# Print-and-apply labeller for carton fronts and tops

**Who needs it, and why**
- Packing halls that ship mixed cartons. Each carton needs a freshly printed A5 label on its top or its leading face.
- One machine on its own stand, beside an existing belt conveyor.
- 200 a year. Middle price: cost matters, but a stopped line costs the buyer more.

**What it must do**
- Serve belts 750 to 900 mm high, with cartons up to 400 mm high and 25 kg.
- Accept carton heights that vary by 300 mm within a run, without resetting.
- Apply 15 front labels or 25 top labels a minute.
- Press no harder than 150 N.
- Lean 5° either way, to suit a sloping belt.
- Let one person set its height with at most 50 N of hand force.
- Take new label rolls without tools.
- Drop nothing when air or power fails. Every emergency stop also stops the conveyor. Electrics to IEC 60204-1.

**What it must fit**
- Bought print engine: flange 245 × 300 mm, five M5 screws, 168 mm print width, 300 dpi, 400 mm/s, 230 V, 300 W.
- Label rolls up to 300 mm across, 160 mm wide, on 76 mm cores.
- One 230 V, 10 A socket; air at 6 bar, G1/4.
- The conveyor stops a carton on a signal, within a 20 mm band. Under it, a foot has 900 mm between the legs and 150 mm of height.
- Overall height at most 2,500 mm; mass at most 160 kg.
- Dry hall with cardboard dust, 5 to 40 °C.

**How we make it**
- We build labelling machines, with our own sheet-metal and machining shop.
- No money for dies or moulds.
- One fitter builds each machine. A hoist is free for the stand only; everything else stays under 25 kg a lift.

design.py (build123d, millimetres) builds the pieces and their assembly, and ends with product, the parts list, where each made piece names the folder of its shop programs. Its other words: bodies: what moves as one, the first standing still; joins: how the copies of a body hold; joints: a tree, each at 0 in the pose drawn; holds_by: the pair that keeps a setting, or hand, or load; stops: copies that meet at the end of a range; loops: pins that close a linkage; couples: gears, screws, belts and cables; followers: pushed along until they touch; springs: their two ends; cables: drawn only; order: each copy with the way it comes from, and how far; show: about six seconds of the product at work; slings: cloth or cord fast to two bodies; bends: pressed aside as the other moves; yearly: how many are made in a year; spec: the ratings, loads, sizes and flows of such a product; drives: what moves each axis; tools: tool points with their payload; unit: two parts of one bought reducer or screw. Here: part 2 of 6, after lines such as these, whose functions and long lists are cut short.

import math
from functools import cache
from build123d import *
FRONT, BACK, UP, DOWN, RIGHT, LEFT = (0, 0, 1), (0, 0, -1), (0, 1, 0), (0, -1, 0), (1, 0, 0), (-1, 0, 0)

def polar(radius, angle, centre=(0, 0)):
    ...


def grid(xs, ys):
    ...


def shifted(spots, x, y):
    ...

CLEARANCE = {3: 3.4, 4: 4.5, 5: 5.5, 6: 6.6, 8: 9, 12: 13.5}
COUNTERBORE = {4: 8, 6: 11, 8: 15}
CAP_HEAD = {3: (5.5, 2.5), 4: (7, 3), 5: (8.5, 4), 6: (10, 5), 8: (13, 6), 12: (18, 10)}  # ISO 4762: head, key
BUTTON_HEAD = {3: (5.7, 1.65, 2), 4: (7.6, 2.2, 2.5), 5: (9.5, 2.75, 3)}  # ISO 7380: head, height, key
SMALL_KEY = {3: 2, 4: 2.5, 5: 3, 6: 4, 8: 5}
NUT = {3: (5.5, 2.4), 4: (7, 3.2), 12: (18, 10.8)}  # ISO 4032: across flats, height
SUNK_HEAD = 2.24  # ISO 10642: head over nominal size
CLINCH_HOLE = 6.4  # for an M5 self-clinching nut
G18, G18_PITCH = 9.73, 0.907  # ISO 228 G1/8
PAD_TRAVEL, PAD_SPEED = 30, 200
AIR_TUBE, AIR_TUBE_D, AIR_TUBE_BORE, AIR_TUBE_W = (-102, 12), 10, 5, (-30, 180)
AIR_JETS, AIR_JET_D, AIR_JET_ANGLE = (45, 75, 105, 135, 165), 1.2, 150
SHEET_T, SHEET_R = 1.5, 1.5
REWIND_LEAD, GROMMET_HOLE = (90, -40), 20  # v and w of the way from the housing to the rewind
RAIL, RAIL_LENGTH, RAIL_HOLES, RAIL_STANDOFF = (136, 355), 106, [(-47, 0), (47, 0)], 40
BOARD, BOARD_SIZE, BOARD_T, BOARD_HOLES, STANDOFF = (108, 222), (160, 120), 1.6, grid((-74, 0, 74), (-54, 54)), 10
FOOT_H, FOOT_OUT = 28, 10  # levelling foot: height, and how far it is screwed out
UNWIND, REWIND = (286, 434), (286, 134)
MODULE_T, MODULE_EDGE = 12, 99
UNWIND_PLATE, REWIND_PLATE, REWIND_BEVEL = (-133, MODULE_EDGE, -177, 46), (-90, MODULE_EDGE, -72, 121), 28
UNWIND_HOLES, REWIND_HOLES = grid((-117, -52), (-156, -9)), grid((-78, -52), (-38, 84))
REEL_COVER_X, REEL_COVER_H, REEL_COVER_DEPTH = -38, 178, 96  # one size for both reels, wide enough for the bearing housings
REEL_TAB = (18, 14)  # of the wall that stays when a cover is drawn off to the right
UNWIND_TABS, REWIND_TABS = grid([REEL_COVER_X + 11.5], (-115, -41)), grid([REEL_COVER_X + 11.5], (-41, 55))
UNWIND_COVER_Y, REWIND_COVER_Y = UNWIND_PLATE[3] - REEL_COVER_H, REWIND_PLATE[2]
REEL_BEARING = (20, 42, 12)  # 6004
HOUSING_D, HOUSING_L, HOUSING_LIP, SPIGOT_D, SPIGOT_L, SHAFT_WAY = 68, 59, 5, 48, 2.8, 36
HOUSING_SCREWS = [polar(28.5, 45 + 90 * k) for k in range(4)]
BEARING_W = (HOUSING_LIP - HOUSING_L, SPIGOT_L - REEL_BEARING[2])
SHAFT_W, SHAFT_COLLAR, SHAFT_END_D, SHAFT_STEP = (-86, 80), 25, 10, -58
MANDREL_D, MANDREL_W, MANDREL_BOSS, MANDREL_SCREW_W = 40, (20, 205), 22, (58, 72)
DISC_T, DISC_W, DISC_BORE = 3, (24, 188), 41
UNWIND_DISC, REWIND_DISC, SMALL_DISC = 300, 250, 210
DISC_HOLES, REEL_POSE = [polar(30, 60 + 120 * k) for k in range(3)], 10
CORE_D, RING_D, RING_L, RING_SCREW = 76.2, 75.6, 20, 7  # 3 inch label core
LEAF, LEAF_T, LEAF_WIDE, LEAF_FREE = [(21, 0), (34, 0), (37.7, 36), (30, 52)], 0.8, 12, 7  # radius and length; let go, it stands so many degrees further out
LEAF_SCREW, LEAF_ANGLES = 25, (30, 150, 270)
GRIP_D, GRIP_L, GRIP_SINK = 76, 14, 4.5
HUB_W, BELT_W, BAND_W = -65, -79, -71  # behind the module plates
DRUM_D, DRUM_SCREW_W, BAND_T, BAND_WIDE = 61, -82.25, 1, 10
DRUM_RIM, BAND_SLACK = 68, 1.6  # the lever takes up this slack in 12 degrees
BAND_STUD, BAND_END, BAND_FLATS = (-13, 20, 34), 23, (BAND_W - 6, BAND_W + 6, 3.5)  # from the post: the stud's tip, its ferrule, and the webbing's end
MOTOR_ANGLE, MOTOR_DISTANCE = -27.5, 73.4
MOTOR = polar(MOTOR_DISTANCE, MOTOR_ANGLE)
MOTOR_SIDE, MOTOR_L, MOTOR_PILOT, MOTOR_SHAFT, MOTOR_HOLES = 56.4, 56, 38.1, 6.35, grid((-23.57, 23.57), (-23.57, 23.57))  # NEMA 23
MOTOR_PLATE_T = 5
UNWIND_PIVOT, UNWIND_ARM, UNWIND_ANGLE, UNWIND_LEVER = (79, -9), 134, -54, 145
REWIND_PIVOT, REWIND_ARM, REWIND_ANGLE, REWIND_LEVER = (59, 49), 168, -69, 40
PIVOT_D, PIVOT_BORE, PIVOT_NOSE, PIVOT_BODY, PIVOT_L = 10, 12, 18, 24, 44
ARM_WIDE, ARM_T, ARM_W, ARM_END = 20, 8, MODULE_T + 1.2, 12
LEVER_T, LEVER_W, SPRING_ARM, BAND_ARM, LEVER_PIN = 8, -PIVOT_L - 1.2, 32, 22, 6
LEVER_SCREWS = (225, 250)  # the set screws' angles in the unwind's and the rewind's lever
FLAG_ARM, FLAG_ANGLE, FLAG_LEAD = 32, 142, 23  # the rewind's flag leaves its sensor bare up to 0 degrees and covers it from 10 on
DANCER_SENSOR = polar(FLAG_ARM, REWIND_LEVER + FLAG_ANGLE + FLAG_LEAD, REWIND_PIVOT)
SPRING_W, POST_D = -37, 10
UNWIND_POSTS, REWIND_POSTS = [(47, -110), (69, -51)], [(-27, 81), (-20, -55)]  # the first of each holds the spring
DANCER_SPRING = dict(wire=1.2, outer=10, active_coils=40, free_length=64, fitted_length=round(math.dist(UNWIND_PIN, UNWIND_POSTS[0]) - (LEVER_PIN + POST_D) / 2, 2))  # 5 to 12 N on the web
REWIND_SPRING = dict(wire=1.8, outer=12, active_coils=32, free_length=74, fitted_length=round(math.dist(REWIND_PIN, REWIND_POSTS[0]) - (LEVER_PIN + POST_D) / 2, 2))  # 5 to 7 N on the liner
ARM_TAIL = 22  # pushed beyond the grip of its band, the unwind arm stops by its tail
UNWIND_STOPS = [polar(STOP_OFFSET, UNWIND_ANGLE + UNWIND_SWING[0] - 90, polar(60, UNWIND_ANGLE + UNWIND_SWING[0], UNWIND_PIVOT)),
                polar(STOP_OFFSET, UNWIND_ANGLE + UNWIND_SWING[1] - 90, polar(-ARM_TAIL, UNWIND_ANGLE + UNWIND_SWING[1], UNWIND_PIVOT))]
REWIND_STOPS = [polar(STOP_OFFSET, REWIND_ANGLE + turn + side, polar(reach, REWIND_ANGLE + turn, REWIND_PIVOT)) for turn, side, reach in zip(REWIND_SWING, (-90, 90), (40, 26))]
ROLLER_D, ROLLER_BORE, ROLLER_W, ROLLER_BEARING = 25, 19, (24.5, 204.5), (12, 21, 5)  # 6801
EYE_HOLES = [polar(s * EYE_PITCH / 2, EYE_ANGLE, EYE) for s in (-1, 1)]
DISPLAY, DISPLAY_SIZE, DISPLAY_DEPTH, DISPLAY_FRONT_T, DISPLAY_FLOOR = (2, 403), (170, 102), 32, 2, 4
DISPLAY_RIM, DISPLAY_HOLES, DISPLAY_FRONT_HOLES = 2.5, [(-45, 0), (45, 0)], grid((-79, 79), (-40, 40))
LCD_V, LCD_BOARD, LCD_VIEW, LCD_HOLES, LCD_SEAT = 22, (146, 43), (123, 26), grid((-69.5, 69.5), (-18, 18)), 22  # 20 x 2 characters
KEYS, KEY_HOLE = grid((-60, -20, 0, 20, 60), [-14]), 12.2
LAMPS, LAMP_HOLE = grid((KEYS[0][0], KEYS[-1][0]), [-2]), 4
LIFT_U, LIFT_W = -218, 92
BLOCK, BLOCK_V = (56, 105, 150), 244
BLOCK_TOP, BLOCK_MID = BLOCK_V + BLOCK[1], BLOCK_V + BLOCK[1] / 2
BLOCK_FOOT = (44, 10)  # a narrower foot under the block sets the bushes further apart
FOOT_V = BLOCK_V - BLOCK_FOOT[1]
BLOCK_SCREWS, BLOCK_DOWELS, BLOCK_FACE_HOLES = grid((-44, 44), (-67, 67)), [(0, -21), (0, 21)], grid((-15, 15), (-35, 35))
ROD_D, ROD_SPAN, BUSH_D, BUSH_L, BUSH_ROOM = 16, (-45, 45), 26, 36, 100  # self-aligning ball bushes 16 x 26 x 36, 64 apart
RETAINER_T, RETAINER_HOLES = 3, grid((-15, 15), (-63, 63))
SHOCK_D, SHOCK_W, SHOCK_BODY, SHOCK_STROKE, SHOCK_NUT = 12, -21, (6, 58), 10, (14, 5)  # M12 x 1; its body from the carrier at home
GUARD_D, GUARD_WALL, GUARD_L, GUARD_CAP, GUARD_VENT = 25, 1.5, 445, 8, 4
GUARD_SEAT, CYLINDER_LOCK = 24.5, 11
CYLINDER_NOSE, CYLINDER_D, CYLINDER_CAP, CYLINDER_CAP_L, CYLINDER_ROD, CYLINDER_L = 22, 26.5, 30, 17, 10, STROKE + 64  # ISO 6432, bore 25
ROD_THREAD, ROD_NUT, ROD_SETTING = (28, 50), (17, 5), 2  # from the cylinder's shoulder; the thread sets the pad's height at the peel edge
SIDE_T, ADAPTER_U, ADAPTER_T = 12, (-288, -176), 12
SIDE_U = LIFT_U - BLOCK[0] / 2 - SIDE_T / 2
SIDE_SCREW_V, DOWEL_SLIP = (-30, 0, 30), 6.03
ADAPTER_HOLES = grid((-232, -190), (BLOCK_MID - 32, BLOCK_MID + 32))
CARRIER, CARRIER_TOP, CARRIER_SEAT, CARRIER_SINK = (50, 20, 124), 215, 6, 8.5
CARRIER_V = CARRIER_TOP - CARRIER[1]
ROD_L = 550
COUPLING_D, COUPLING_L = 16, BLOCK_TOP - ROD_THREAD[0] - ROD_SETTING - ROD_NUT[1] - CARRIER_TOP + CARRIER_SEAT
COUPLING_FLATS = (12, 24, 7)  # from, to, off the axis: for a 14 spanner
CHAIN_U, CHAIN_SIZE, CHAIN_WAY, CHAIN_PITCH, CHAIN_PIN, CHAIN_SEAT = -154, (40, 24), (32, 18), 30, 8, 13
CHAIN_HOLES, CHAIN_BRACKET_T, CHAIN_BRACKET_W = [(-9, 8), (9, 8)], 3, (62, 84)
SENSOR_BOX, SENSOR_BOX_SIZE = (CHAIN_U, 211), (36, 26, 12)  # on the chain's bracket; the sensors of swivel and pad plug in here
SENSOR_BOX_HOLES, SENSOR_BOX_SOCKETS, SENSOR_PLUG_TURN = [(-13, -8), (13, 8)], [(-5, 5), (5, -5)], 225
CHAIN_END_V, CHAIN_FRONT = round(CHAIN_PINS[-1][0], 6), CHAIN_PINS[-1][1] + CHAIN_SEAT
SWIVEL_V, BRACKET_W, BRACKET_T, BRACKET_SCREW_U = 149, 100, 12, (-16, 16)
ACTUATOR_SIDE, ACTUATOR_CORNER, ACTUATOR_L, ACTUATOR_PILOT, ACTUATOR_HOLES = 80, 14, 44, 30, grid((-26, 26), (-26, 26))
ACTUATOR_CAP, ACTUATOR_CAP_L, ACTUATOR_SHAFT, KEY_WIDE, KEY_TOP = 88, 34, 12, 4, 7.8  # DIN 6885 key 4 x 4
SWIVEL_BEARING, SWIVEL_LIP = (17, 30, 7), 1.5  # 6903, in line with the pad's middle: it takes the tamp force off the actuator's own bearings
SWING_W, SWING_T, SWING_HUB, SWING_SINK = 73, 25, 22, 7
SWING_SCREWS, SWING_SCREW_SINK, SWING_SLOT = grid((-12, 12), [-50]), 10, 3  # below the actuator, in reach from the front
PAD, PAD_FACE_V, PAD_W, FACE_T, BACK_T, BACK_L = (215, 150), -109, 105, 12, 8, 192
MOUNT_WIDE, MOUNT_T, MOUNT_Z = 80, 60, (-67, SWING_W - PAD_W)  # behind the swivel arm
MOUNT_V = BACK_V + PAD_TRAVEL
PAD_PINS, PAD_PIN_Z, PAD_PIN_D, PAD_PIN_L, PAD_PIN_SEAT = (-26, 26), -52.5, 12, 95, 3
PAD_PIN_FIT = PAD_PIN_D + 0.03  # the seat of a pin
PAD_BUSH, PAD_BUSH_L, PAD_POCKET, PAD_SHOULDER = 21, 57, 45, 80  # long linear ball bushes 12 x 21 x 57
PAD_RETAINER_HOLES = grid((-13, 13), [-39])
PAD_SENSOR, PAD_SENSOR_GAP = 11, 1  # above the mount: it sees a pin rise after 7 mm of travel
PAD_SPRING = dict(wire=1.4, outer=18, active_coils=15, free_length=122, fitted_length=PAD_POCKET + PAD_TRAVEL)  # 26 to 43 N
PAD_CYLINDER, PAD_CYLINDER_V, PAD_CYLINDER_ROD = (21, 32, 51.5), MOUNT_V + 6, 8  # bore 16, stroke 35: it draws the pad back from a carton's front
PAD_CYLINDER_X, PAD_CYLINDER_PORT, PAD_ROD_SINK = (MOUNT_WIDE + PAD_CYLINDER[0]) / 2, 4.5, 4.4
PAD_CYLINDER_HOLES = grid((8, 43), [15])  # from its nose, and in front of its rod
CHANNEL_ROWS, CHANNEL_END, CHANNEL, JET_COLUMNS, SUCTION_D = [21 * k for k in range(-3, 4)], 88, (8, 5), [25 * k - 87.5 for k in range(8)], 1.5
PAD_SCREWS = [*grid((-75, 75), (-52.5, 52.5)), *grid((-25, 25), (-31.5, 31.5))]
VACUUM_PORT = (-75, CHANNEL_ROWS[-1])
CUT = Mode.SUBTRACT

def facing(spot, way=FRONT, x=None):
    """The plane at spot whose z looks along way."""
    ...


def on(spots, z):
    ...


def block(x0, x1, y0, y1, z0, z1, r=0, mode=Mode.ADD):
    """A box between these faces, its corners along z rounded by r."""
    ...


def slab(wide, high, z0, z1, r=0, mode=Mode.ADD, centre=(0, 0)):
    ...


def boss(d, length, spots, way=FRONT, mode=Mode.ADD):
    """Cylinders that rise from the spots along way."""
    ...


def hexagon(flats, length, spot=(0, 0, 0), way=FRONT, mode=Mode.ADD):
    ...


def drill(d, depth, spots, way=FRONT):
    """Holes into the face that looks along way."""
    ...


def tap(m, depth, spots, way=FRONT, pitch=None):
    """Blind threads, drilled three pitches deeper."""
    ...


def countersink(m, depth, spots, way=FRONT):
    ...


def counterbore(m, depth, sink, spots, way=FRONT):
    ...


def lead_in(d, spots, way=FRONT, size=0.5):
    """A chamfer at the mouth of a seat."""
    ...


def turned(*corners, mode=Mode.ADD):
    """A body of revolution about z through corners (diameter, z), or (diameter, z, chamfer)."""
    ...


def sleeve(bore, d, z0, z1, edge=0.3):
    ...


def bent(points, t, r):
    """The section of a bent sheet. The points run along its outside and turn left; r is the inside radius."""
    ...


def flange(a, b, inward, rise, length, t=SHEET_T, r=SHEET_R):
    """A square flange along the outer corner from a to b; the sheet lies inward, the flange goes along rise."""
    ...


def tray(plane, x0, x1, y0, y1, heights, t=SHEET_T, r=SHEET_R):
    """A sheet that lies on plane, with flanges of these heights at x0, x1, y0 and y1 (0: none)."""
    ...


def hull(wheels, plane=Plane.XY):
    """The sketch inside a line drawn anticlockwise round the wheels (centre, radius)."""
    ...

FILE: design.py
def make_control_board():
    with BuildPart() as board:
        slab(*BOARD_SIZE, 0, BOARD_T)
        drill(3.2, BOARD_T, on(BOARD_HOLES, BOARD_T))
    return board.part


def make_air_tube():
    with BuildPart() as tube:
        boss(AIR_TUBE_D, AIR_TUBE_W[1] - AIR_TUBE_W[0], [(0, 0, AIR_TUBE_W[0])])
        drill(AIR_TUBE_BORE, AIR_TUBE_W[1] - AIR_TUBE_W[0], [(0, 0, AIR_TUBE_W[1])])
        drill(6, 8, [(0, 0, AIR_TUBE_W[1])])  # M6 for the plug
        drill(AIR_JET_D, AIR_TUBE_D / 2, [(AIR_TUBE_D / 2, 0, w) for w in AIR_JETS], RIGHT)
    return tube.part


# Display, about the middle of its back

def make_display_case():
    wide, high = DISPLAY_SIZE
    with BuildPart() as case:
        slab(wide, high, 0, DISPLAY_DEPTH + DISPLAY_FRONT_T, 7)
        slab(wide - 2 * DISPLAY_RIM, high - 2 * DISPLAY_RIM, DISPLAY_DEPTH, DISPLAY_DEPTH + DISPLAY_FRONT_T, 6, CUT)  # the front lies sunk in a rim
        slab(wide - 20, high - 8, LCD_SEAT, DISPLAY_DEPTH, 6, CUT)
        slab(wide - 42, high - 8, DISPLAY_FLOOR, LCD_SEAT, 6, CUT)  # leaves a ledge for the LCD on each side
        block(10 - wide / 2, wide / 2 - 10, 4 - high / 2, -2, DISPLAY_FLOOR, LCD_SEAT, 6, CUT)
        tap(3, 7, on(shifted(LCD_HOLES, 0, LCD_V), LCD_SEAT))
        tap(3, 8, on(DISPLAY_FRONT_HOLES, DISPLAY_DEPTH))
        drill(CLEARANCE[5], DISPLAY_FLOOR, on(DISPLAY_HOLES, DISPLAY_FLOOR))
        drill(12, 4, [(0, -high / 2, DISPLAY_DEPTH / 2)], DOWN)  # M12 x 1.5 for the gland
    return case.part


def make_display_front():
    with BuildPart() as front:
        slab(*[size - 2 * DISPLAY_RIM - 0.8 for size in DISPLAY_SIZE], 0, DISPLAY_FRONT_T, 6)
        slab(*LCD_VIEW, 0, DISPLAY_FRONT_T, 1, CUT, (0, LCD_V))
        drill(KEY_HOLE, DISPLAY_FRONT_T, on(KEYS, DISPLAY_FRONT_T))
        drill(LAMP_HOLE, DISPLAY_FRONT_T, on(LAMPS, DISPLAY_FRONT_T))
        drill(CLEARANCE[3], DISPLAY_FRONT_T, on(DISPLAY_FRONT_HOLES, DISPLAY_FRONT_T))
    return front.part


# Reel modules, about the reel's axis

def module_holes(fixing, pivot, posts, stops, tabs):
    drill(SHAFT_WAY, MODULE_T, [(0, 0, MODULE_T)])
    drill(SPIGOT_D, SPIGOT_L + 0.2, [(0, 0, 0)], BACK)  # centres the bearing housing and keeps the front bearing in
    drill(PIVOT_NOSE, MODULE_T, on([pivot], MODULE_T))
    lead_in(SPIGOT_D, [(0, 0, 0)], BACK)
    lead_in(PIVOT_NOSE, on([pivot], 0), BACK)
    drill(CLEARANCE[5], MODULE_T, on(HOUSING_SCREWS + posts, MODULE_T))
    drill(CLEARANCE[6], MODULE_T, on(fixing, MODULE_T))
    drill(6, MODULE_T, on(stops, MODULE_T))
    drill(4, MODULE_T, on(tabs, MODULE_T))


def make_unwind_plate():
    with BuildPart() as plate:
        block(*UNWIND_PLATE, 0, MODULE_T, 5)
        module_holes(UNWIND_HOLES, UNWIND_PIVOT, UNWIND_POSTS, UNWIND_STOPS, UNWIND_TABS)
        drill(3, MODULE_T, on(EYE_HOLES, MODULE_T))
    return plate.part


def make_rewind_plate():
    with BuildPart() as plate:
        block(*REWIND_PLATE, 0, MODULE_T)
        chamfer(plate.edges().filter_by(Axis.Z).group_by(Axis.X)[0], REWIND_BEVEL)
        fillet(plate.edges().filter_by(Axis.Z), 5)
        module_holes(REWIND_HOLES, REWIND_PIVOT, REWIND_POSTS, REWIND_STOPS, REWIND_TABS)
    return plate.part


def make_bearing_housing():
    with BuildPart() as housing:
        turned((SHAFT_WAY, -HOUSING_L, 0.5), (HOUSING_D, -HOUSING_L, 0.5), (HOUSING_D, 0, 0.5), (SPIGOT_D - 0.06, 0), (SPIGOT_D - 0.06, SPIGOT_L, 0.5),
               (REEL_BEARING[1], SPIGOT_L, 0.5), (REEL_BEARING[1], BEARING_W[0]), (SHAFT_WAY, BEARING_W[0]))
        tap(5, 14.5, on(HOUSING_SCREWS, 0))
        tap(5, 10, on(HOUSING_SCREWS, -HOUSING_L), BACK)
    return housing.part


def make_bearing_spacer():
    with BuildPart() as spacer:
        sleeve(SHAFT_WAY, REEL_BEARING[1] - 0.2, 0, BEARING_W[1] - BEARING_W[0] - REEL_BEARING[2])
    return spacer.part


def make_reel_shaft():
    d, end, groove = REEL_BEARING[0], SHAFT_END_D - 0.03, BEARING_W[0]
    with BuildPart() as shaft:
        turned((0, SHAFT_W[0]), (end, SHAFT_W[0], 0.5), (end, SHAFT_STEP), (d, SHAFT_STEP, 0.5),
               (d, groove - 1.3), (19, groove - 1.3), (19, groove), (d, groove),  # DIN 471 groove
               (d, SPIGOT_L), (SHAFT_COLLAR, SPIGOT_L, 0.3), (SHAFT_COLLAR, MANDREL_W[0], 0.3), (d - 0.04, MANDREL_W[0]), (d - 0.04, SHAFT_W[1], 1), (0, SHAFT_W[1]))
        block(d / 2 - 1, d, -d, d, MANDREL_SCREW_W[0] - 6, SHAFT_W[1], mode=CUT)  # flats for the set screws
        block(SHAFT_END_D / 2 - 1, d, -d, d, SHAFT_W[0], HUB_W + 2, mode=CUT)
    return shaft.part


def make_mandrel():
    back, front, detent, bore = *MANDREL_W, DISC_W[1] - RING_SCREW, REEL_BEARING[0]
    with BuildPart() as mandrel:
        turned((0, SHAFT_W[1] + 3), (bore, SHAFT_W[1] + 3), (bore, back, 0.8), (MANDREL_D, back, 0.5),
               (MANDREL_D, detent - 1.5), (MANDREL_D - 2, detent - 1.5), (MANDREL_D - 2, detent + 1.5), (MANDREL_D, detent + 1.5),  # the outer disc's plunger snaps in here
               (MANDREL_D, front, 1.5), (MANDREL_BOSS, front), (MANDREL_BOSS, front + 2, 0.5), (0, front + 2))
        drill(6, MANDREL_D / 2, [(MANDREL_D / 2, 0, w) for w in MANDREL_SCREW_W], RIGHT)
    return mandrel.part


def make_core_ring():
    with BuildPart() as ring:
        turned((MANDREL_D + 0.1, 0, 0.5), (RING_D, 0, 0.5), (RING_D, RING_L, 1.5), (MANDREL_D + 0.1, RING_L, 1))
        tap(4, 10.5, on(DISC_HOLES + [polar(LEAF_SCREW, angle) for angle in LEAF_ANGLES], 0), BACK)  # for a disc, or for three leaf springs
        drill(6, RING_D / 2, [(RING_D / 2, 0, RING_SCREW)], RIGHT)
    return ring.part


def make_core_spring():
    """Three of them press into the core with about 22 N each; the core rides up on the long slope."""
    with BuildPart() as leaf:
        extrude(Plane.XZ * bent(LEAF, LEAF_T, 4 * LEAF_T), amount=LEAF_WIDE / 2, both=True)
        drill(CLEARANCE[4], LEAF_T, [(LEAF_SCREW, 0, LEAF_T)])
    return leaf.part


def make_hub_grip():
    with BuildPart() as grip:
        turned((DISC_BORE + 1, 0, 0.5), (GRIP_D, 0, 0.5), (GRIP_D, GRIP_L, 2), (DISC_BORE + 1, GRIP_L, 1))
        counterbore(4, GRIP_L, GRIP_SINK, on(DISC_HOLES, GRIP_L))
    return grip.part


def reel_disc(d):
    with BuildPart() as disc:
        with BuildSketch():
            Circle(d / 2)
            Circle(DISC_BORE / 2, mode=CUT)
        extrude(amount=DISC_T)
        drill(CLEARANCE[4], DISC_T, on(DISC_HOLES, DISC_T))
    return disc.part


def make_unwind_disc():
    return reel_disc(UNWIND_DISC)


def make_rewind_inner_disc():
    return reel_disc(REWIND_DISC)


def make_rewind_outer_disc():
    return reel_disc(SMALL_DISC)


def make_brake_drum():
    a, b = BAND_W - BAND_WIDE / 2 - 0.5, BAND_W + BAND_WIDE / 2 + 0.5
    with BuildPart() as drum:
        turned((SHAFT_END_D, SHAFT_W[0], 0.5), (24, SHAFT_W[0], 0.5), (24, a - 2), (DRUM_RIM, a - 2, 0.5), (DRUM_RIM, a), (DRUM_D, a),  # a rim on each side of the band
               (DRUM_D, b), (DRUM_RIM, b), (DRUM_RIM, b + 2.5, 0.5), (SHAFT_END_D, b + 2.5, 0.5))
        drill(4, 12, [(12, 0, DRUM_SCREW_W)], RIGHT)
    return drum.part


def make_motor_plate():
    x, y, corner = *MOTOR, MOTOR_SIDE / 2 - 4
    with BuildPart() as plate:
        extrude(hull([(HOUSING_SCREWS[1], 10), (HOUSING_SCREWS[2], 10), ((x - corner, y - corner), 6), ((x + corner, y - corner), 6), ((x + corner, y + corner), 6), (DANCER_SENSOR, 10)]), amount=MOTOR_PLATE_T, dir=FRONT)
        with BuildSketch():
            Circle(14)
            with Locations(MOTOR):
                Circle(MOTOR_PILOT / 2 + 0.15)
            with Locations(*HOUSING_SCREWS):
                SlotCenterToCenter(2, CLEARANCE[5], MOTOR_ANGLE)  # the plate slides to tension the belt
        extrude(amount=MOTOR_PLATE_T, mode=CUT)
        drill(5, MOTOR_PLATE_T, on(shifted(MOTOR_HOLES, *MOTOR), MOTOR_PLATE_T))
        drill(8, MOTOR_PLATE_T, on([DANCER_SENSOR], MOTOR_PLATE_T))  # M8 x 1
    return plate.part


def reel_cover(low, posts):
    tray(Plane.XY.offset(-REEL_COVER_DEPTH), REEL_COVER_X, MODULE_EDGE, low, low + REEL_COVER_H, (0, *[REEL_COVER_DEPTH - 0.5] * 3))
    drill(CLEARANCE[5], SHEET_T, on(posts, -REEL_COVER_DEPTH), BACK)


def make_unwind_cover():
    with BuildPart() as cover:
        reel_cover(UNWIND_COVER_Y, UNWIND_POSTS)
    return cover.part


def make_rewind_cover():
    with BuildPart() as cover:
        reel_cover(REWIND_COVER_Y, REWIND_POSTS)
    return cover.part


def reel_wall(low, tabs):
    x, room, (long, wide) = REEL_COVER_X, SHEET_T + 0.5, REEL_TAB
    block(x, x + SHEET_T, low + room + SHEET_R, low + REEL_COVER_H - room - SHEET_R, room - REEL_COVER_DEPTH, -SHEET_T - SHEET_R)
    for _, y in tabs:
        flange((x, y - wide / 2, 0), (x, y + wide / 2, 0), BACK, RIGHT, long)
    drill(CLEARANCE[4], SHEET_T, on(tabs, 0))


def make_unwind_wall():
    with BuildPart() as wall:
        reel_wall(UNWIND_COVER_Y, UNWIND_TABS)
    return wall.part


def make_rewind_wall():
    with BuildPart() as wall:
        reel_wall(REWIND_COVER_Y, REWIND_TABS)
        drill(GROMMET_HOLE, SHEET_T, [(REEL_COVER_X, REWIND_LEAD[0] - REWIND[1], REWIND_LEAD[1])], LEFT)
    return wall.part


def make_cover_post():
    end, r = SHEET_T - REEL_COVER_DEPTH, POST_D
    with BuildPart() as post:
        turned((0, end), (r, end, 0.3), (r, SPRING_W - 1), (r - 2, SPRING_W - 1), (r - 2, SPRING_W + 1), (r, SPRING_W + 1), (r, 0, 0.3), (0, 0))  # with a groove for a spring's hook
        tap(5, 14.5, [(0, 0, 0)])
        tap(5, 10, [(0, 0, end)], BACK)
    return post.part


def make_band_post():
    end, (back, front, flat) = SHEET_T - REEL_COVER_DEPTH, BAND_FLATS
    with BuildPart() as post:
        turned((0, end), (POST_D, end, 0.3), (POST_D, 0, 0.3), (0, 0))
        tap(5, 14.5, [(0, 0, 0)])
        tap(5, 10, [(0, 0, end)], BACK)
        for side in (-1, 1):  # a nut on each flat sets the length of the brake band
            block(side * flat, side * POST_D, -POST_D, POST_D, back, front, mode=CUT)
        drill(CLEARANCE[4], 2 * flat, [(flat, 0, BAND_W)], RIGHT)
    return post.part


# Dancers, about their pivots, and rollers

def make_pivot_housing():
    nose = PIVOT_NOSE + 0.05
    with BuildPart() as housing:
        turned((PIVOT_BORE, -PIVOT_L, 0.4), (PIVOT_BODY, -PIVOT_L, 0.5), (PIVOT_BODY, 0, 0.3), (nose, 0), (nose, MODULE_T, 0.6), (PIVOT_BORE, MODULE_T, 0.4))
    return housing.part


def make_pivot_shaft():
    d, back, front = PIVOT_D - 0.04, LEVER_W - LEVER_T, ARM_W + ARM_T
    with BuildPart() as shaft:
        turned((0, back), (d, back, 0.5), (d, ARM_W - 0.1), (PIVOT_D + 0.04, ARM_W), (PIVOT_D + 0.04, front, 0.5), (0, front))  # the front end is pressed into the arm, in a jig that clocks it by the flat
        block(PIVOT_D / 2 - 1, PIVOT_D, -PIVOT_D, PIVOT_D, back, LEVER_W, mode=CUT)
    return shaft.part


def dancer_arm(length, tail=0):
    with BuildPart() as arm:
        block(-tail - ARM_WIDE / 2, length + ARM_END, -ARM_WIDE / 2, ARM_WIDE / 2, 0, ARM_T)
        fillet(arm.edges().filter_by(Axis.Z).group_by(Axis.X)[0], ARM_WIDE / 2 - 1)
        drill(PIVOT_D, ARM_T, [(0, 0, ARM_T)])
        drill(CLEARANCE[6], ARM_T, [(length, 0, ARM_T)])
    return arm.part


def make_unwind_arm():
    return dancer_arm(UNWIND_ARM, ARM_TAIL)


def make_rewind_arm():
    return dancer_arm(REWIND_ARM)


def lever_blank(second, screw):
    """A hub with the spring's arm along x, and a second arm."""
    extrude(hull([((0, 0), 11), ((SPRING_ARM, 0), 7), (second, 7)]), amount=LEVER_T, dir=FRONT)
    drill(PIVOT_D, LEVER_T, [(0, 0, LEVER_T)])
    drill(LEVER_PIN, LEVER_T, [(SPRING_ARM, 0, LEVER_T)])
    drill(4, 11, [(*polar(11, screw), LEVER_T / 2)], (*polar(1, screw), 0))  # set screw on the shaft's flat


def make_dancer_lever():
    with BuildPart() as lever:
        lever_blank((0, BAND_ARM), LEVER_SCREWS[0])
        drill(LEVER_PIN, LEVER_T, [(0, BAND_ARM, LEVER_T)])
    return lever.part


def make_rewind_lever():
    with BuildPart() as lever:
        lever_blank(polar(FLAG_ARM, FLAG_ANGLE), LEVER_SCREWS[1])
    return lever.part


def coil(wire, outer, fitted_length, **_):
    with BuildPart() as spring:
        with BuildSketch():
            Circle(outer / 2)
            Circle(outer / 2 - wire, mode=CUT)
        extrude(amount=fitted_length)
    return spring.part


def make_dancer_spring():
    return coil(**DANCER_SPRING)


def make_rewind_spring():
    return coil(**REWIND_SPRING)


def make_roller():
    (back, front), seat, wide = ROLLER_W, ROLLER_BEARING[1] - 0.012, ROLLER_BEARING[2]
    with BuildPart() as roller:
        turned((seat, back, 0.3), (ROLLER_D, back, 0.5), (ROLLER_D, front, 0.5), (seat, front, 0.3), (seat, front - wide), (ROLLER_BORE, front - wide), (ROLLER_BORE, back + wide), (seat, back + wide))
    return roller.part


def roller_pin(foot, root):
    d, (back, front) = ROLLER_BEARING[0] - 0.01, ROLLER_W
    groove = front + 0.3
    shoulder = [(root, foot, 0.3), (root, back - 1.5, 0.3), (14.5, back - 1.5), (14.5, back)]
    with BuildPart() as pin:
        turned((0, foot), *shoulder, (d, back), (d, groove), (11.5, groove), (11.5, groove + 1.1), (d, groove + 1.1), (d, front + 3.5, 0.6), (0, front + 3.5))  # DIN 471 groove
        tap(6, 14, [(0, 0, foot)], BACK)
    return pin.part


def make_dancer_pin():
    return roller_pin(ARM_W + ARM_T, 18)


def make_guide_pin():
    return roller_pin(0, 18)


# Applicator, about the lift's axis

def make_adapter_plate():
    with BuildPart() as plate:
        block(ADAPTER_U[0] - LIFT_U, ADAPTER_U[1] - LIFT_U, -BLOCK[1] / 2, BLOCK[1] / 2, 0, ADAPTER_T, 5)
        countersink(6, ADAPTER_T, on(shifted(ADAPTER_HOLES, -LIFT_U, -BLOCK_MID), ADAPTER_T))
        countersink(6, ADAPTER_T, on(grid([SIDE_U - LIFT_U], SIDE_SCREW_V), 0), BACK)
    return plate.part


def make_applicator_cheek():
    with BuildPart() as cheek:
        slab(SIDE_T, BLOCK[1], ADAPTER_T - LIFT_W, BLOCK[2] / 2)
        drill(CLEARANCE[6], SIDE_T, [(SIDE_T / 2, v, w) for v, w in BLOCK_SCREWS], RIGHT)
        drill(DOWEL_SLIP, SIDE_T, [(SIDE_T / 2, v, w) for v, w in BLOCK_DOWELS], RIGHT)
        tap(6, 14.5, on(grid([0], SIDE_SCREW_V), ADAPTER_T - LIFT_W), BACK)
    return cheek.part


def make_guide_block(foot=BLOCK_FOOT[0]):
    (wide, high, deep), sole = BLOCK, FOOT_V - BLOCK_MID
    below, above = [(0, sole, w) for w in ROD_SPAN], [(0, high / 2, w) for w in ROD_SPAN]
    with BuildPart() as part:
        slab(wide, high, -deep / 2, deep / 2)
        block(-foot / 2, foot / 2, sole, -high / 2, -deep / 2, deep / 2)
        drill(BUSH_D, BUSH_ROOM, below, DOWN)
        drill(GUARD_SEAT, high, above, UP)
        lead_in(BUSH_D, below, DOWN)
        lead_in(GUARD_SEAT, above, UP)
        drill(20.5, high / 2 - sole, [(0, high / 2, 0)], UP)
        drill(CYLINDER_NOSE, 24, [(0, high / 2, 0)], UP)  # M22 x 1.5
        drill(6, wide / 2, [(wide / 2, high / 2 - CYLINDER_LOCK, 0)], RIGHT)  # a set screw locks the cylinder with its ports to the right
        tap(4, 9, [(u, sole, w) for u, w in RETAINER_HOLES], DOWN)
        tap(SHOCK_D, CARRIER_TOP + SHOCK_BODY[1] + 4 - FOOT_V, [(0, sole, SHOCK_W)], DOWN, pitch=1)
        tap(6, 14.5, [(-wide / 2, v, w) for v, w in BLOCK_SCREWS], LEFT)
        drill(6, 12, [(-wide / 2, v, w) for v, w in BLOCK_DOWELS], LEFT)
        tap(5, 8, on(BLOCK_FACE_HOLES, deep / 2))  # for a guard or a sensor
    return part.part


def make_bush_spacer():
    with BuildPart() as spacer:
        sleeve(20, BUSH_D - 0.2, 0, BUSH_ROOM - 2 * BUSH_L - 0.2)
    return spacer.part


def make_bush_retainer():
    with BuildPart() as plate:
        slab(BLOCK_FOOT[0] - 2, BLOCK[2] - 10, 0, RETAINER_T, 4)
        drill(20, RETAINER_T, on(grid([0], ROD_SPAN), RETAINER_T))
        drill(23, RETAINER_T, [(0, 0, RETAINER_T)])  # passes the rod's nut
        drill(SHOCK_D + 0.5, RETAINER_T, [(0, SHOCK_W, RETAINER_T)])
        drill(CLEARANCE[4], RETAINER_T, on(RETAINER_HOLES, RETAINER_T))
    return plate.part


def make_guard_tube():
    bore, seat, deep = GUARD_D - 2 * GUARD_WALL, GUARD_SEAT + 0.06, BLOCK_TOP - FOOT_V - BUSH_ROOM + 0.1
    with BuildPart() as tube:
        turned((bore, 0), (seat, 0, 0.4), (seat, deep), (GUARD_D, deep), (GUARD_D, GUARD_L), (bore, GUARD_L, 0.4))
    return tube.part


def make_guide_rod():
    with BuildPart() as rod:
        turned((0, 0), (ROD_D, 0, 0.5), (ROD_D, ROD_L, 1), (0, ROD_L))
        tap(8, 17, [(0, 0, 0)], BACK)
    return rod.part


def make_rod_coupling():
    with BuildPart() as coupling:
        turned((0, 0), (COUPLING_D, 0, 0.5), (COUPLING_D, COUPLING_L, 0.5), (0, COUPLING_L))
        tap(8, 17, [(0, 0, 0)], BACK)
        tap(CYLINDER_ROD, ROD_THREAD[1] - ROD_THREAD[0] + 2, [(0, 0, COUPLING_L)], pitch=1.25)
        for side in (-1, 1):  # spanner flats
            block(side * COUPLING_FLATS[2], side * COUPLING_D, -COUPLING_D, COUPLING_D, *COUPLING_FLATS[:2], mode=CUT)
    return coupling.part


def make_carrier():
    wide, high, deep = CARRIER
    with BuildPart() as carrier:
        block(-wide / 2, wide / 2, 0, high, -deep / 2, deep / 2)
        drill(ROD_D + 0.05, CARRIER_SEAT, [(0, high, w) for w in ROD_SPAN], UP)
        lead_in(ROD_D + 0.05, [(0, high, w) for w in ROD_SPAN], UP)
        drill(COUPLING_D + 1, CARRIER_SEAT, [(0, high, 0)], UP)  # the coupling finds its own place
        counterbore(8, high, CARRIER_SINK, [(0, 0, w) for w in (*ROD_SPAN, 0)], DOWN)
        counterbore(6, high, 7, [(u, high, BRACKET_W + BRACKET_T / 2 - LIFT_W) for u in BRACKET_SCREW_U], UP)
        tap(5, 10, [(wide / 2, high / 2, w - LIFT_W) for w in CHAIN_BRACKET_W], RIGHT)
    return carrier.part

def make_chain_bracket():
    t, left, front = CHAIN_BRACKET_T, LIFT_U + CARRIER[0] / 2, CHAIN_FRONT + CHAIN_BRACKET_T
    right, high = CHAIN_U + CHAIN_SIZE[0] / 2 - left, CHAIN_END_V + 20 - CARRIER_V
    with BuildPart() as bracket:
        block(2 * t + 1, right, 0, CARRIER[1], CHAIN_FRONT, front)
        block(right - CHAIN_SIZE[0], right, 0, high, CHAIN_FRONT, front)
        flange((0, 0, front), (0, CARRIER[1], front), RIGHT, BACK, front - CHAIN_BRACKET_W[0] + 10, t, t + 1)
        drill(CLEARANCE[5], t, [(0, CARRIER[1] / 2, w) for w in CHAIN_BRACKET_W], LEFT)
        drill(CLEARANCE[4], t, on(shifted(CHAIN_HOLES, CHAIN_U - left, CHAIN_END_V - CARRIER_V), front))
        drill(CLEARANCE[3], t, on(shifted(SENSOR_BOX_HOLES, SENSOR_BOX[0] - left, SENSOR_BOX[1] - CARRIER_V), front))
    return bracket.part


# Swivel, about its axis

def make_swivel_bracket():
    top = CARRIER_V - SWIVEL_V
    with BuildPart() as bracket:
        block(-ACTUATOR_SIDE / 2, ACTUATOR_SIDE / 2, -ACTUATOR_SIDE / 2, top, 0, BRACKET_T, ACTUATOR_CORNER)
        drill(ACTUATOR_PILOT - 3, BRACKET_T, [(0, 0, BRACKET_T)])
        drill(ACTUATOR_PILOT, BRACKET_T - SWIVEL_LIP, [(0, 0, BRACKET_T)])  # one bore for the bearing and the actuator's pilot
        lead_in(ACTUATOR_PILOT, [(0, 0, BRACKET_T)])
        countersink(6, BRACKET_T, on(ACTUATOR_HOLES, 0), BACK)
        tap(6, 13.5, [(u, top, BRACKET_T / 2) for u in BRACKET_SCREW_U], UP)
    return bracket.part


def make_swivel_arm():
    foot = MOUNT_V + 1
    with BuildPart() as arm:
        with BuildSketch():
            Circle(SWING_HUB)
            with Locations((0, foot / 2)):
                Rectangle(2 * SWING_HUB, -foot)
            Circle(ACTUATOR_SHAFT / 2, mode=CUT)
            with Locations((KEY_TOP / 2, 0)):
                Rectangle(KEY_TOP, KEY_WIDE, mode=CUT)
        extrude(amount=SWING_T)
        drill(22, SWING_SINK, [(0, 0, 0)], BACK)  # sinks the shaft's washer and screw
        for wide, deep in ((CLEARANCE[6], SWING_T), (COUNTERBORE[6], SWING_SCREW_SINK)):  # slots set the gap to the peel edge
            with BuildSketch(Plane.XY.offset(SWING_T)):
                with Locations(*SWING_SCREWS):
                    SlotCenterToCenter(SWING_SLOT, wide)
            extrude(amount=-deep, mode=CUT)
    return arm.part


# Pad, about its middle; y is normal to its face

def make_pad_mount():
    guides, middle = [(x, MOUNT_T, PAD_PIN_Z) for x in PAD_PINS], (0, MOUNT_T, PAD_PIN_Z)
    with BuildPart() as mount:
        block(-MOUNT_WIDE / 2, MOUNT_WIDE / 2, 0, MOUNT_T, *MOUNT_Z, 3)
        drill(PAD_PIN_D + 2, MOUNT_T, guides, UP)
        drill(PAD_BUSH, PAD_BUSH_L + 0.3, guides, UP)
        lead_in(PAD_BUSH, guides, UP)
        counterbore(8, MOUNT_T, MOUNT_T + PAD_TRAVEL - PAD_SHOULDER, [middle], UP)  # the shoulder screw's head rests here
        drill(PAD_SPRING["outer"] + 1, PAD_POCKET, [(0, 0, PAD_PIN_Z)], DOWN)
        tap(4, 10, [(x, MOUNT_T, z) for x, z in PAD_RETAINER_HOLES], UP)
        tap(6, 11.5, on(shifted(SWING_SCREWS, 0, -MOUNT_V), MOUNT_Z[1]))
        tap(4, 10.5, [(MOUNT_WIDE / 2, y, z) for y, z in shifted(PAD_CYLINDER_HOLES, PAD_CYLINDER_V - MOUNT_V, PAD_PIN_Z)], RIGHT)
    return mount.part


def make_pad_retainer():
    """It keeps the ball bushes in, and its flange carries the sensor."""
    half, t, (back, front) = MOUNT_WIDE / 2, SHEET_T, MOUNT_Z
    with BuildPart() as plate:
        block(3 - half, half - SHEET_R, 0, t, back + 1, front - 1)
        flange((half + t, 0, PAD_PIN_Z - 10), (half + t, 0, PAD_PIN_Z + 10), LEFT, UP, PAD_SENSOR + 10)
        drill(15, t, [(x, t, PAD_PIN_Z) for x in (*PAD_PINS, 0)], UP)
        drill(CLEARANCE[4], t, [(x, t, z) for x, z in PAD_RETAINER_HOLES], UP)
        drill(8.2, t, [(half + t, PAD_SENSOR, PAD_PIN_Z)], RIGHT)
    return plate.part


def make_pad_pin():
    with BuildPart() as pin:
        turned((0, 0), (PAD_PIN_D, 0, 0.5), (PAD_PIN_D, PAD_PIN_L, 1), (0, PAD_PIN_L))
        tap(6, 13, [(0, 0, 0)], BACK)
    return pin.part


def pad_plate(long, thick):
    with BuildSketch(facing((0, 0, 0), UP)) as outline:
        RectangleRounded(long, PAD[1], 5)
    extrude(outline.sketch, amount=thick)


def make_pad_back():
    with BuildPart() as back:
        pad_plate(BACK_L, BACK_T)
        drill(4, BACK_T, [(x, BACK_T, z) for x, z in PAD_SCREWS], UP)
        drill(6, BACK_T, [(0, BACK_T, PAD_PIN_Z)], UP)
        drill(PAD_PIN_FIT, PAD_PIN_SEAT, [(x, BACK_T, PAD_PIN_Z) for x in PAD_PINS], UP)
        countersink(6, BACK_T, [(x, 0, PAD_PIN_Z) for x in PAD_PINS], DOWN)
        counterbore(4, BACK_T, PAD_ROD_SINK, [(PAD_CYLINDER_X, 0, PAD_PIN_Z)], DOWN)
        drill(G18, BACK_T, [(VACUUM_PORT[0], BACK_T, VACUUM_PORT[1])], UP)
    return back.part


def make_pad_face():
    wide, deep = CHANNEL
    with BuildPart() as face:
        pad_plate(PAD[0], FACE_T)
        with BuildSketch(facing((0, FACE_T, 0), UP)):  # vacuum channels
            with Locations(*grid([0], CHANNEL_ROWS)):
                SlotCenterToCenter(2 * CHANNEL_END, wide)
            with Locations(*grid((-CHANNEL_END, CHANNEL_END), [0])):
                SlotCenterToCenter(2 * CHANNEL_ROWS[-1], wide, 90)
        extrude(amount=-deep, mode=CUT)
        drill(7, deep, [(0, FACE_T, PAD_PIN_Z)], UP)  # clears the shoulder screw's tip
        drill(SUCTION_D, FACE_T, [(x, 0, z) for x, z in grid(JET_COLUMNS, CHANNEL_ROWS)], DOWN)
        countersink(4, FACE_T, [(x, 0, z) for x, z in PAD_SCREWS], DOWN)
    return face.part


def make_pad_spring():
    return coil(**PAD_SPRING)


# From makers' data sheets

REEL_CLIP_T = 1.2  # ring thickness
REEL_CLIP_LUG = 4  # height of the lugs, across the ring
REEL_CLIP_B = 2.6  # ring's width opposite the gap
REEL_CLIP_HOLE = 2  # plier holes
REEL_CLIP_WIDE = 4  # width of a lug, along the ring
REEL_CLIP_GROOVE = 19  # groove diameter
REEL_CLIP_GAP = 3.6  # gap between the lugs, fitted


def make_reel_clip_ring():
    inner = REEL_CLIP_GROOVE / 2  # it sits on the groove's floor
    across = REEL_CLIP_GAP / 2 + REEL_CLIP_WIDE / 2  # from the middle to a plier hole
    with BuildPart() as ring:
        with BuildSketch() as flat:
            with Locations((0, 0.2 * REEL_CLIP_B)):
                Circle(inner + 0.8 * REEL_CLIP_B)  # off centre: the ring thins towards its lugs
            with Locations((-across, -0.6 * inner), (across, -0.6 * inner)):
                Rectangle(REEL_CLIP_WIDE, inner + REEL_CLIP_LUG, align=(Align.CENTER, Align.MAX))
            Circle(inner + REEL_CLIP_LUG, mode=Mode.INTERSECT)
            Circle(inner, mode=Mode.SUBTRACT)
            Rectangle(REEL_CLIP_GAP, inner + 2 * REEL_CLIP_LUG, align=(Align.CENTER, Align.MAX), mode=Mode.SUBTRACT)
            fillet(flat.vertices(), 0.15 * REEL_CLIP_B)
            down = math.sqrt((inner + REEL_CLIP_LUG - REEL_CLIP_HOLE) ** 2 - across**2)
            with Locations((-across, -down), (across, -down)):
                Circle(REEL_CLIP_HOLE / 2, mode=Mode.SUBTRACT)  # for the pliers
        extrude(amount=REEL_CLIP_T)
    return ring.part


ROLLER_CLIP_T = 1  # ring thickness
ROLLER_CLIP_LUG = 3.3  # height of the lugs, across the ring
ROLLER_CLIP_B = 1.8  # ring's width opposite the gap
ROLLER_CLIP_HOLE = 1.7  # plier holes
ROLLER_CLIP_WIDE = 3.4  # width of a lug, along the ring
ROLLER_CLIP_GROOVE = 11.5  # groove diameter
ROLLER_CLIP_GAP = 3.3  # gap between the lugs, fitted


def make_roller_clip_ring():
    inner = ROLLER_CLIP_GROOVE / 2  # it sits on the groove's floor
    across = ROLLER_CLIP_GAP / 2 + ROLLER_CLIP_WIDE / 2  # from the middle to a plier hole
    with BuildPart() as ring:
        with BuildSketch() as flat:
            with Locations((0, 0.2 * ROLLER_CLIP_B)):
                Circle(inner + 0.8 * ROLLER_CLIP_B)  # off centre: the ring thins towards its lugs
            with Locations((-across, -0.6 * inner), (across, -0.6 * inner)):
                Rectangle(ROLLER_CLIP_WIDE, inner + ROLLER_CLIP_LUG, align=(Align.CENTER, Align.MAX))
            Circle(inner + ROLLER_CLIP_LUG, mode=Mode.INTERSECT)
            Circle(inner, mode=Mode.SUBTRACT)
            Rectangle(ROLLER_CLIP_GAP, inner + 2 * ROLLER_CLIP_LUG, align=(Align.CENTER, Align.MAX), mode=Mode.SUBTRACT)
            fillet(flat.vertices(), 0.15 * ROLLER_CLIP_B)
            down = math.sqrt((inner + ROLLER_CLIP_LUG - ROLLER_CLIP_HOLE) ** 2 - across**2)
            with Locations((-across, -down), (across, -down)):
                Circle(ROLLER_CLIP_HOLE / 2, mode=Mode.SUBTRACT)  # for the pliers
        extrude(amount=ROLLER_CLIP_T)
    return ring.part


BALL_PLUNGER_D = 6  # thread, M
BALL_PLUNGER_L = 15  # body length, without the nose
BALL_PLUNGER_NOSE = 3.5  # ball diameter
BALL_PLUNGER_S = 1  # stroke; the nose stands out as far
BALL_PLUNGER_SLOT = 0  # screwdriver slot's width; 0 with a hexagon socket
BALL_PLUNGER_HEX = 3  # hexagon socket across flats; 0 with a slot
BALL_PLUNGER_DEEP = 2.4  # depth of the slot or socket


def make_ball_plunger_body():
    r = BALL_PLUNGER_NOSE / 2
    lip = 0.12 * r
    mouth = math.sqrt(r * r - max(0, r - BALL_PLUNGER_S - lip) ** 2) + 0.02
    with BuildPart() as body:
        with Locations((0, 0, -BALL_PLUNGER_L / 2)):
            Cylinder(BALL_PLUNGER_D / 2, BALL_PLUNGER_L)
        chamfer(body.edges().filter_by(GeomType.CIRCLE), 0.08 * BALL_PLUNGER_D)
        with Locations((0, 0, -lip / 2)):
            Cylinder(mouth, lip, mode=Mode.SUBTRACT)  # rolled in, keeps the ball
        with Locations((0, 0, -lip - 0.3 * BALL_PLUNGER_L)):
            Cylinder(r + 0.05, 0.6 * BALL_PLUNGER_L, mode=Mode.SUBTRACT)  # room for the spring
        if BALL_PLUNGER_SLOT:
            with Locations((0, 0, BALL_PLUNGER_DEEP / 2 - BALL_PLUNGER_L)):
                Box(2 * BALL_PLUNGER_D, BALL_PLUNGER_SLOT, BALL_PLUNGER_DEEP, mode=Mode.SUBTRACT)
        else:
            with BuildSketch(Plane.XY.offset(-BALL_PLUNGER_L)):
                RegularPolygon(BALL_PLUNGER_HEX / 2, 6, major_radius=False)
            extrude(amount=BALL_PLUNGER_DEEP, mode=Mode.SUBTRACT)
    return body.part


def make_ball_plunger_ball():
    with BuildPart() as ball:
        with Locations((0, 0, BALL_PLUNGER_S - BALL_PLUNGER_NOSE / 2)):
            Sphere(BALL_PLUNGER_NOSE / 2)
    return ball.part


# Rubber grommets, for one sheet and for two
RUBBER_GROMMET_HOLE = 20  # hole in the panel
RUBBER_GROMMET_T = 1.5  # panel thickness
RUBBER_GROMMET_BORE = 15  # bore, for the cable
RUBBER_GROMMET_OD = 25  # flange diameter
RUBBER_GROMMET_F = 2  # flange thickness, each side
RUBBER_GROMMET_H = 5.5  # height over all
RUBBER_GROMMET_SKIN = 0  # skin that closes the bore at the outer face, 0 if open


def make_rubber_grommet_grommet():
    with BuildPart() as grommet:
        with Locations((0, 0, RUBBER_GROMMET_F / 2), (0, 0, -RUBBER_GROMMET_T - RUBBER_GROMMET_F / 2)):
            Cylinder(RUBBER_GROMMET_OD / 2, RUBBER_GROMMET_F)
        fillet(grommet.edges(), 0.4 * RUBBER_GROMMET_F)
        with Locations((0, 0, -RUBBER_GROMMET_T / 2)):
            Cylinder(RUBBER_GROMMET_HOLE / 2, RUBBER_GROMMET_T)  # the groove that the panel sits in
        with Locations((0, 0, RUBBER_GROMMET_F - RUBBER_GROMMET_SKIN)):
            Cylinder(RUBBER_GROMMET_BORE / 2, RUBBER_GROMMET_H - RUBBER_GROMMET_SKIN, align=(Align.CENTER, Align.CENTER, Align.MAX), mode=Mode.SUBTRACT)
        rims = grommet.edges().filter_by(GeomType.CIRCLE).filter_by(lambda e: abs(e.radius - RUBBER_GROMMET_BORE / 2) < 0.01).sort_by(Axis.Z)
        fillet(rims[:1] if RUBBER_GROMMET_SKIN else rims, 0.2 * RUBBER_GROMMET_F)
    return grommet.part


BOX_GROMMET_HOLE = 20  # hole in the panel
BOX_GROMMET_T = 3  # panel thickness
BOX_GROMMET_BORE = 15  # bore, for the cable
BOX_GROMMET_OD = 25  # flange diameter
BOX_GROMMET_F = 2  # flange thickness, each side
BOX_GROMMET_H = 7  # height over all
BOX_GROMMET_SKIN = 0  # skin that closes the bore at the outer face, 0 if open


def make_box_grommet_grommet():
    with BuildPart() as grommet:
        with Locations((0, 0, BOX_GROMMET_F / 2), (0, 0, -BOX_GROMMET_T - BOX_GROMMET_F / 2)):
            Cylinder(BOX_GROMMET_OD / 2, BOX_GROMMET_F)
        fillet(grommet.edges(), 0.4 * BOX_GROMMET_F)
        with Locations((0, 0, -BOX_GROMMET_T / 2)):
            Cylinder(BOX_GROMMET_HOLE / 2, BOX_GROMMET_T)  # the groove that the panel sits in
        with Locations((0, 0, BOX_GROMMET_F - BOX_GROMMET_SKIN)):
            Cylinder(BOX_GROMMET_BORE / 2, BOX_GROMMET_H - BOX_GROMMET_SKIN, align=(Align.CENTER, Align.CENTER, Align.MAX), mode=Mode.SUBTRACT)
        rims = grommet.edges().filter_by(GeomType.CIRCLE).filter_by(lambda e: abs(e.radius - BOX_GROMMET_BORE / 2) < 0.01).sort_by(Axis.Z)
        fillet(rims[:1] if BOX_GROMMET_SKIN else rims, 0.2 * BOX_GROMMET_F)
    return grommet.part


SPACER_M = 3  # both threads, major diameter
SPACER_PITCH = 0.5  # thread pitch
SPACER_L = 10  # length of the hexagon, the height that it gives
SPACER_STUD = 6  # stud length
SPACER_AF = 5.5  # width across flats
SPACER_DEPTH = 6  # female thread depth


def make_spacer_standoff():
    up, down = (Align.CENTER, Align.CENTER, Align.MIN), (Align.CENTER, Align.CENTER, Align.MAX)
    with BuildPart() as standoff:
        Cylinder(0.59 * SPACER_AF, SPACER_L, align=up)
        chamfer(standoff.edges().filter_by(GeomType.CIRCLE), 0.08 * SPACER_AF)  # turned ends, which cut the hexagon's corners
        with BuildSketch():
            RegularPolygon(SPACER_AF / 2, 6, major_radius=False, rotation=30)
        extrude(amount=SPACER_L, mode=Mode.INTERSECT)
        with Locations((0, 0, SPACER_L)):
            Cylinder(SPACER_M / 2, SPACER_DEPTH, align=down, mode=Mode.SUBTRACT)  # female thread, at its major diameter
        Cylinder(SPACER_M / 2 - 0.65 * SPACER_PITCH, 1.5 * SPACER_PITCH, align=down)  # undercut
        with Locations((0, 0, -1.5 * SPACER_PITCH)):
            Cylinder(SPACER_M / 2, SPACER_STUD - 1.5 * SPACER_PITCH, align=down)  # stud
        chamfer(standoff.edges().group_by(Axis.Z)[0], 0.6 * SPACER_PITCH)
    return standoff.part


THUMB_SCREW_D = 5  # thread diameter, major
THUMB_SCREW_L = 10  # length under the collar
THUMB_SCREW_HEAD = 20  # head diameter
THUMB_SCREW_K = 4  # height of the knurled disc
THUMB_SCREW_H = 11.5  # height over the seat, with the collar
THUMB_SCREW_COLLAR = 10  # collar diameter


def make_thumb_screw():
    under = THUMB_SCREW_H - THUMB_SCREW_K
    with BuildPart() as screw:
        shank(THUMB_SCREW_D, THUMB_SCREW_L)
        turned((0, 0), (THUMB_SCREW_COLLAR, 0), (THUMB_SCREW_COLLAR, under), (THUMB_SCREW_HEAD, under, 0.5), (THUMB_SCREW_HEAD, THUMB_SCREW_H, 0.5), (0, THUMB_SCREW_H))
    return screw.part


def make_rail_standoff():
    with BuildPart() as standoff:
        hexagon(7, RAIL_STANDOFF)
        drill(4, 10, [(0, 0, RAIL_STANDOFF)])
        drill(4, 10, [(0, 0, 0)], BACK)
    return standoff.part


CLAMP_LEVER_L = 63  # lever length, from the axis to the tip
CLAMP_LEVER_STUD = 25  # M8 stud's length below the seat
CLAMP_LEVER_HUB = 18.5  # hub diameter
CLAMP_LEVER_COLLAR = 13  # diameter of the insert's seat
CLAMP_LEVER_SEAT = 6  # height of the insert below the hub
CLAMP_LEVER_HH = 26  # height of the hub's top over the seat
CLAMP_LEVER_H = 39  # height of the lever's tip over the seat


def make_clamping_lever():
    hub, top = CLAMP_LEVER_HUB, CLAMP_LEVER_HH
    with BuildPart() as lever:
        for x, z, wide, high in ((0, 0.7 * top, 0.62, 0.5), (0.3, 0.86 * top, 0.54, 0.42), (0.65, CLAMP_LEVER_H - 0.42 * hub, 0.64, 0.44), (1, CLAMP_LEVER_H - 0.2 * hub, 0.68, 0.4)):
            with BuildSketch(facing((x * CLAMP_LEVER_L, 0, z), RIGHT)):
                Ellipse(wide * hub / 2, high * hub / 2)
        loft()
        turned((0, 0), (CLAMP_LEVER_COLLAR, 0, 0.5), (CLAMP_LEVER_COLLAR, CLAMP_LEVER_SEAT), (hub, CLAMP_LEVER_SEAT), (0.88 * hub, top, 1), (0, top))
        shank(8, CLAMP_LEVER_STUD)
    return lever.part


# Standard parts

def shank(m, length, top=0):
    turned((0, -length), (m, -length, min(0.6, m / 8)), (m, top), (0, top))


@cache
def make_cap_screw(m, length):  # ISO 4762
    head, key = CAP_HEAD[m]
    with BuildPart() as screw:
        shank(m, length)
        turned((0, 0), (head, 0), (head, m, m / 12), (0, m))
        hexagon(key, 0.55 * m, (0, 0, m), BACK, CUT)
    return screw.part


@cache
def make_button_screw(m, length):  # ISO 7380
    head, high, key = BUTTON_HEAD[m]
    with BuildPart() as screw:
        with BuildSketch(Plane.XZ):
            with BuildLine():
                Polyline((0.2 * head, high), (0, high), (0, 0), (head / 2, 0), (head / 2, 0.15 * high))
                RadiusArc((head / 2, 0.15 * high), (0.2 * head, high), -0.55 * head)
            make_face()
        revolve(axis=Axis.Z)
        shank(m, length)
        hexagon(key, 0.7 * high, (0, 0, high), BACK, CUT)
    return screw.part


@cache
def make_sunk_screw(m, length):  # ISO 10642
    cone = (SUNK_HEAD - 1) * m / 2
    with BuildPart() as screw:
        turned((0, -length), (m, -length, m / 10), (m, -cone), (SUNK_HEAD * m, 0), (0, 0))
        hexagon(SMALL_KEY[m], 0.4 * m, (0, 0, 0), BACK, CUT)
    return screw.part


@cache
def make_set_screw(m, length):  # ISO 4026
    with BuildPart() as screw:
        shank(m, length)
        hexagon(m / 2, min(m, length) / 2, (0, 0, 0), BACK, CUT)
    return screw.part


def chamfered_hexagon(flats, high):
    corner = flats / math.cos(math.radians(30))
    hexagon(flats, high)
    turned((0, 0), (flats, 0), (corner + 0.2, high / 8), (corner + 0.2, 7 * high / 8), (flats, high), (0, high), mode=Mode.INTERSECT)


@cache
def make_hex_bolt(m, length):  # ISO 4017
    with BuildPart() as bolt:
        chamfered_hexagon(NUT[m][0], 0.625 * m)
        shank(m, length)
    return bolt.part


@cache
def make_nut(m, flats=None, high=None, collar=0):  # ISO 4032, or the thin nut of a panel part; collar: of a nylon insert
    flats, high = flats or NUT[m][0], high or NUT[m][1]
    with BuildPart() as nut:
        chamfered_hexagon(flats, high)
        if collar:
            turned((0, high), (flats - 1, high), (flats - 3.6, high + collar), (0, high + collar))
        boss(m, high + collar, [(0, 0, 0)], mode=CUT)
    return nut.part


@cache
def make_washer(bore, d, thick):
    with BuildPart() as washer:
        turned((bore, 0), (d, 0), (d, thick), (bore, thick))
    return washer.part


def make_clinch_nut():
    with BuildPart() as nut:
        turned((5, -0.9), (CLINCH_HOLE, -0.9), (CLINCH_HOLE, 0), (8.7, 0), (8.7, 2), (5, 2))
    return nut.part


def make_dowel():  # ISO 2338
    with BuildPart() as pin:
        turned((0, 0), (6, 0, 0.6), (6, 20, 0.6), (0, 20))
    return pin.part


def make_inner_ring(bore, d, wide):
    with BuildPart() as ring:
        turned((bore, 0, 0.3), (bore + 0.32 * (d - bore), 0), (bore + 0.32 * (d - bore), wide), (bore, wide, 0.3))
    return ring.part


def make_outer_ring(bore, d, wide):
    with BuildPart() as ring:
        turned((bore + 0.34 * (d - bore), 0), (d, 0, 0.3), (d, wide, 0.3), (bore + 0.34 * (d - bore), wide))
    return ring.part


def make_flanged_bush(bore, length):
    with BuildPart() as bush:
        turned((bore + 0.03, 1 - length), (bore + 2, 1 - length, 0.4), (bore + 2, 0), (bore + 8, 0), (bore + 8, 1), (bore + 0.03, 1))
    return bush.part


def make_ball_bush(shaft, d, length, span, groove):  # span: over its two grooves for rings
    with BuildPart() as bush:
        sleeve(shaft + 0.04, d, 0, length, 0.5)
        for z in ((length - span) / 2, (length + span) / 2 - groove):
            turned((d - 1, z), (d, z), (d, z + groove), (d - 1, z + groove), mode=CUT)
    return bush.part


def make_band_pin():  # ISO 8745
    d, grooves, root, end = LEVER_PIN, LEVER_PIN + 0.08, LEVER_W - LEVER_T, LEVER_W - 35
    with BuildPart() as pin:
        turned((0, end), (d, end, 0.6), (d, root), (grooves, root + 0.5), (grooves, LEVER_W, 0.6), (0, LEVER_W))
    return pin.part


def make_spring_anchor_pin():  # DIN 1469
    d, grooves, root = LEVER_PIN, LEVER_PIN + 0.08, LEVER_W - LEVER_T
    neck = [(d, SPRING_W - 1), (4, SPRING_W - 1), (4, SPRING_W + 1), (d, SPRING_W + 1)]
    with BuildPart() as pin:
        turned((0, root), (grooves, root, 0.6), (grooves, LEVER_W - 0.5), (d, LEVER_W), *neck, (d, root + 20, 0.6), (0, root + 20))
    return pin.part


def make_guard_cap():
    bore = GUARD_D - 2 * GUARD_WALL
    ribs = [corner for z in (-8.5, -4.5) for corner in ((bore - 1.4, z), (bore + 0.08, z + 1), (bore + 0.08, z + 2), (bore - 1.4, z + 2))]
    with BuildPart() as cap:
        turned((GUARD_VENT, -10), (bore - 1.4, -10), *ribs, (bore - 1.4, 0), (GUARD_D + 1, 0, 0.3), (GUARD_D + 1, GUARD_CAP, 1), (GUARD_VENT, GUARD_CAP))
    return cap.part


def make_shoulder_screw():  # ISO 7379
    top = PAD_SHOULDER
    with BuildPart() as screw:
        turned((0, -11), (6, -11, 0.6), (6, 0), (7.97, 0), (7.97, top), (13, top), (13, top + 5.5, 0.5), (0, top + 5.5))
        hexagon(4, 3, (0, 0, top + 5.5), BACK, CUT)
    return screw.part


def make_panel_grommet(hole, bore, sheet):
    with BuildPart() as grommet:
        turned((bore, -2, 0.6), (hole + 5, -2, 1), (hole + 5, 0), (hole, 0), (hole, sheet), (hole + 5, sheet), (hole + 5, sheet + 2, 1), (bore, sheet + 2, 0.6))
    return grommet.part


def make_gland():
    with BuildPart() as gland:
        hexagon(15, 5)
        turned((0, -6), (12, -6, 0.6), (12, 5), (15, 5), (15, 16, 3), (0, 16))
        drill(6, 22, [(0, 0, 16)])
    return gland.part


# Bought parts of the stand

def make_levelling_foot():
    with BuildPart() as foot:
        turned((0, -FOOT_H), (50, -FOOT_H), (50, 4 - FOOT_H), (22, -12), (13, -11), (13, -7), (12, -7), (12, 50, 0.8), (0, 50))
        hexagon(17, 7, (0, 0, -7))
    return foot.part
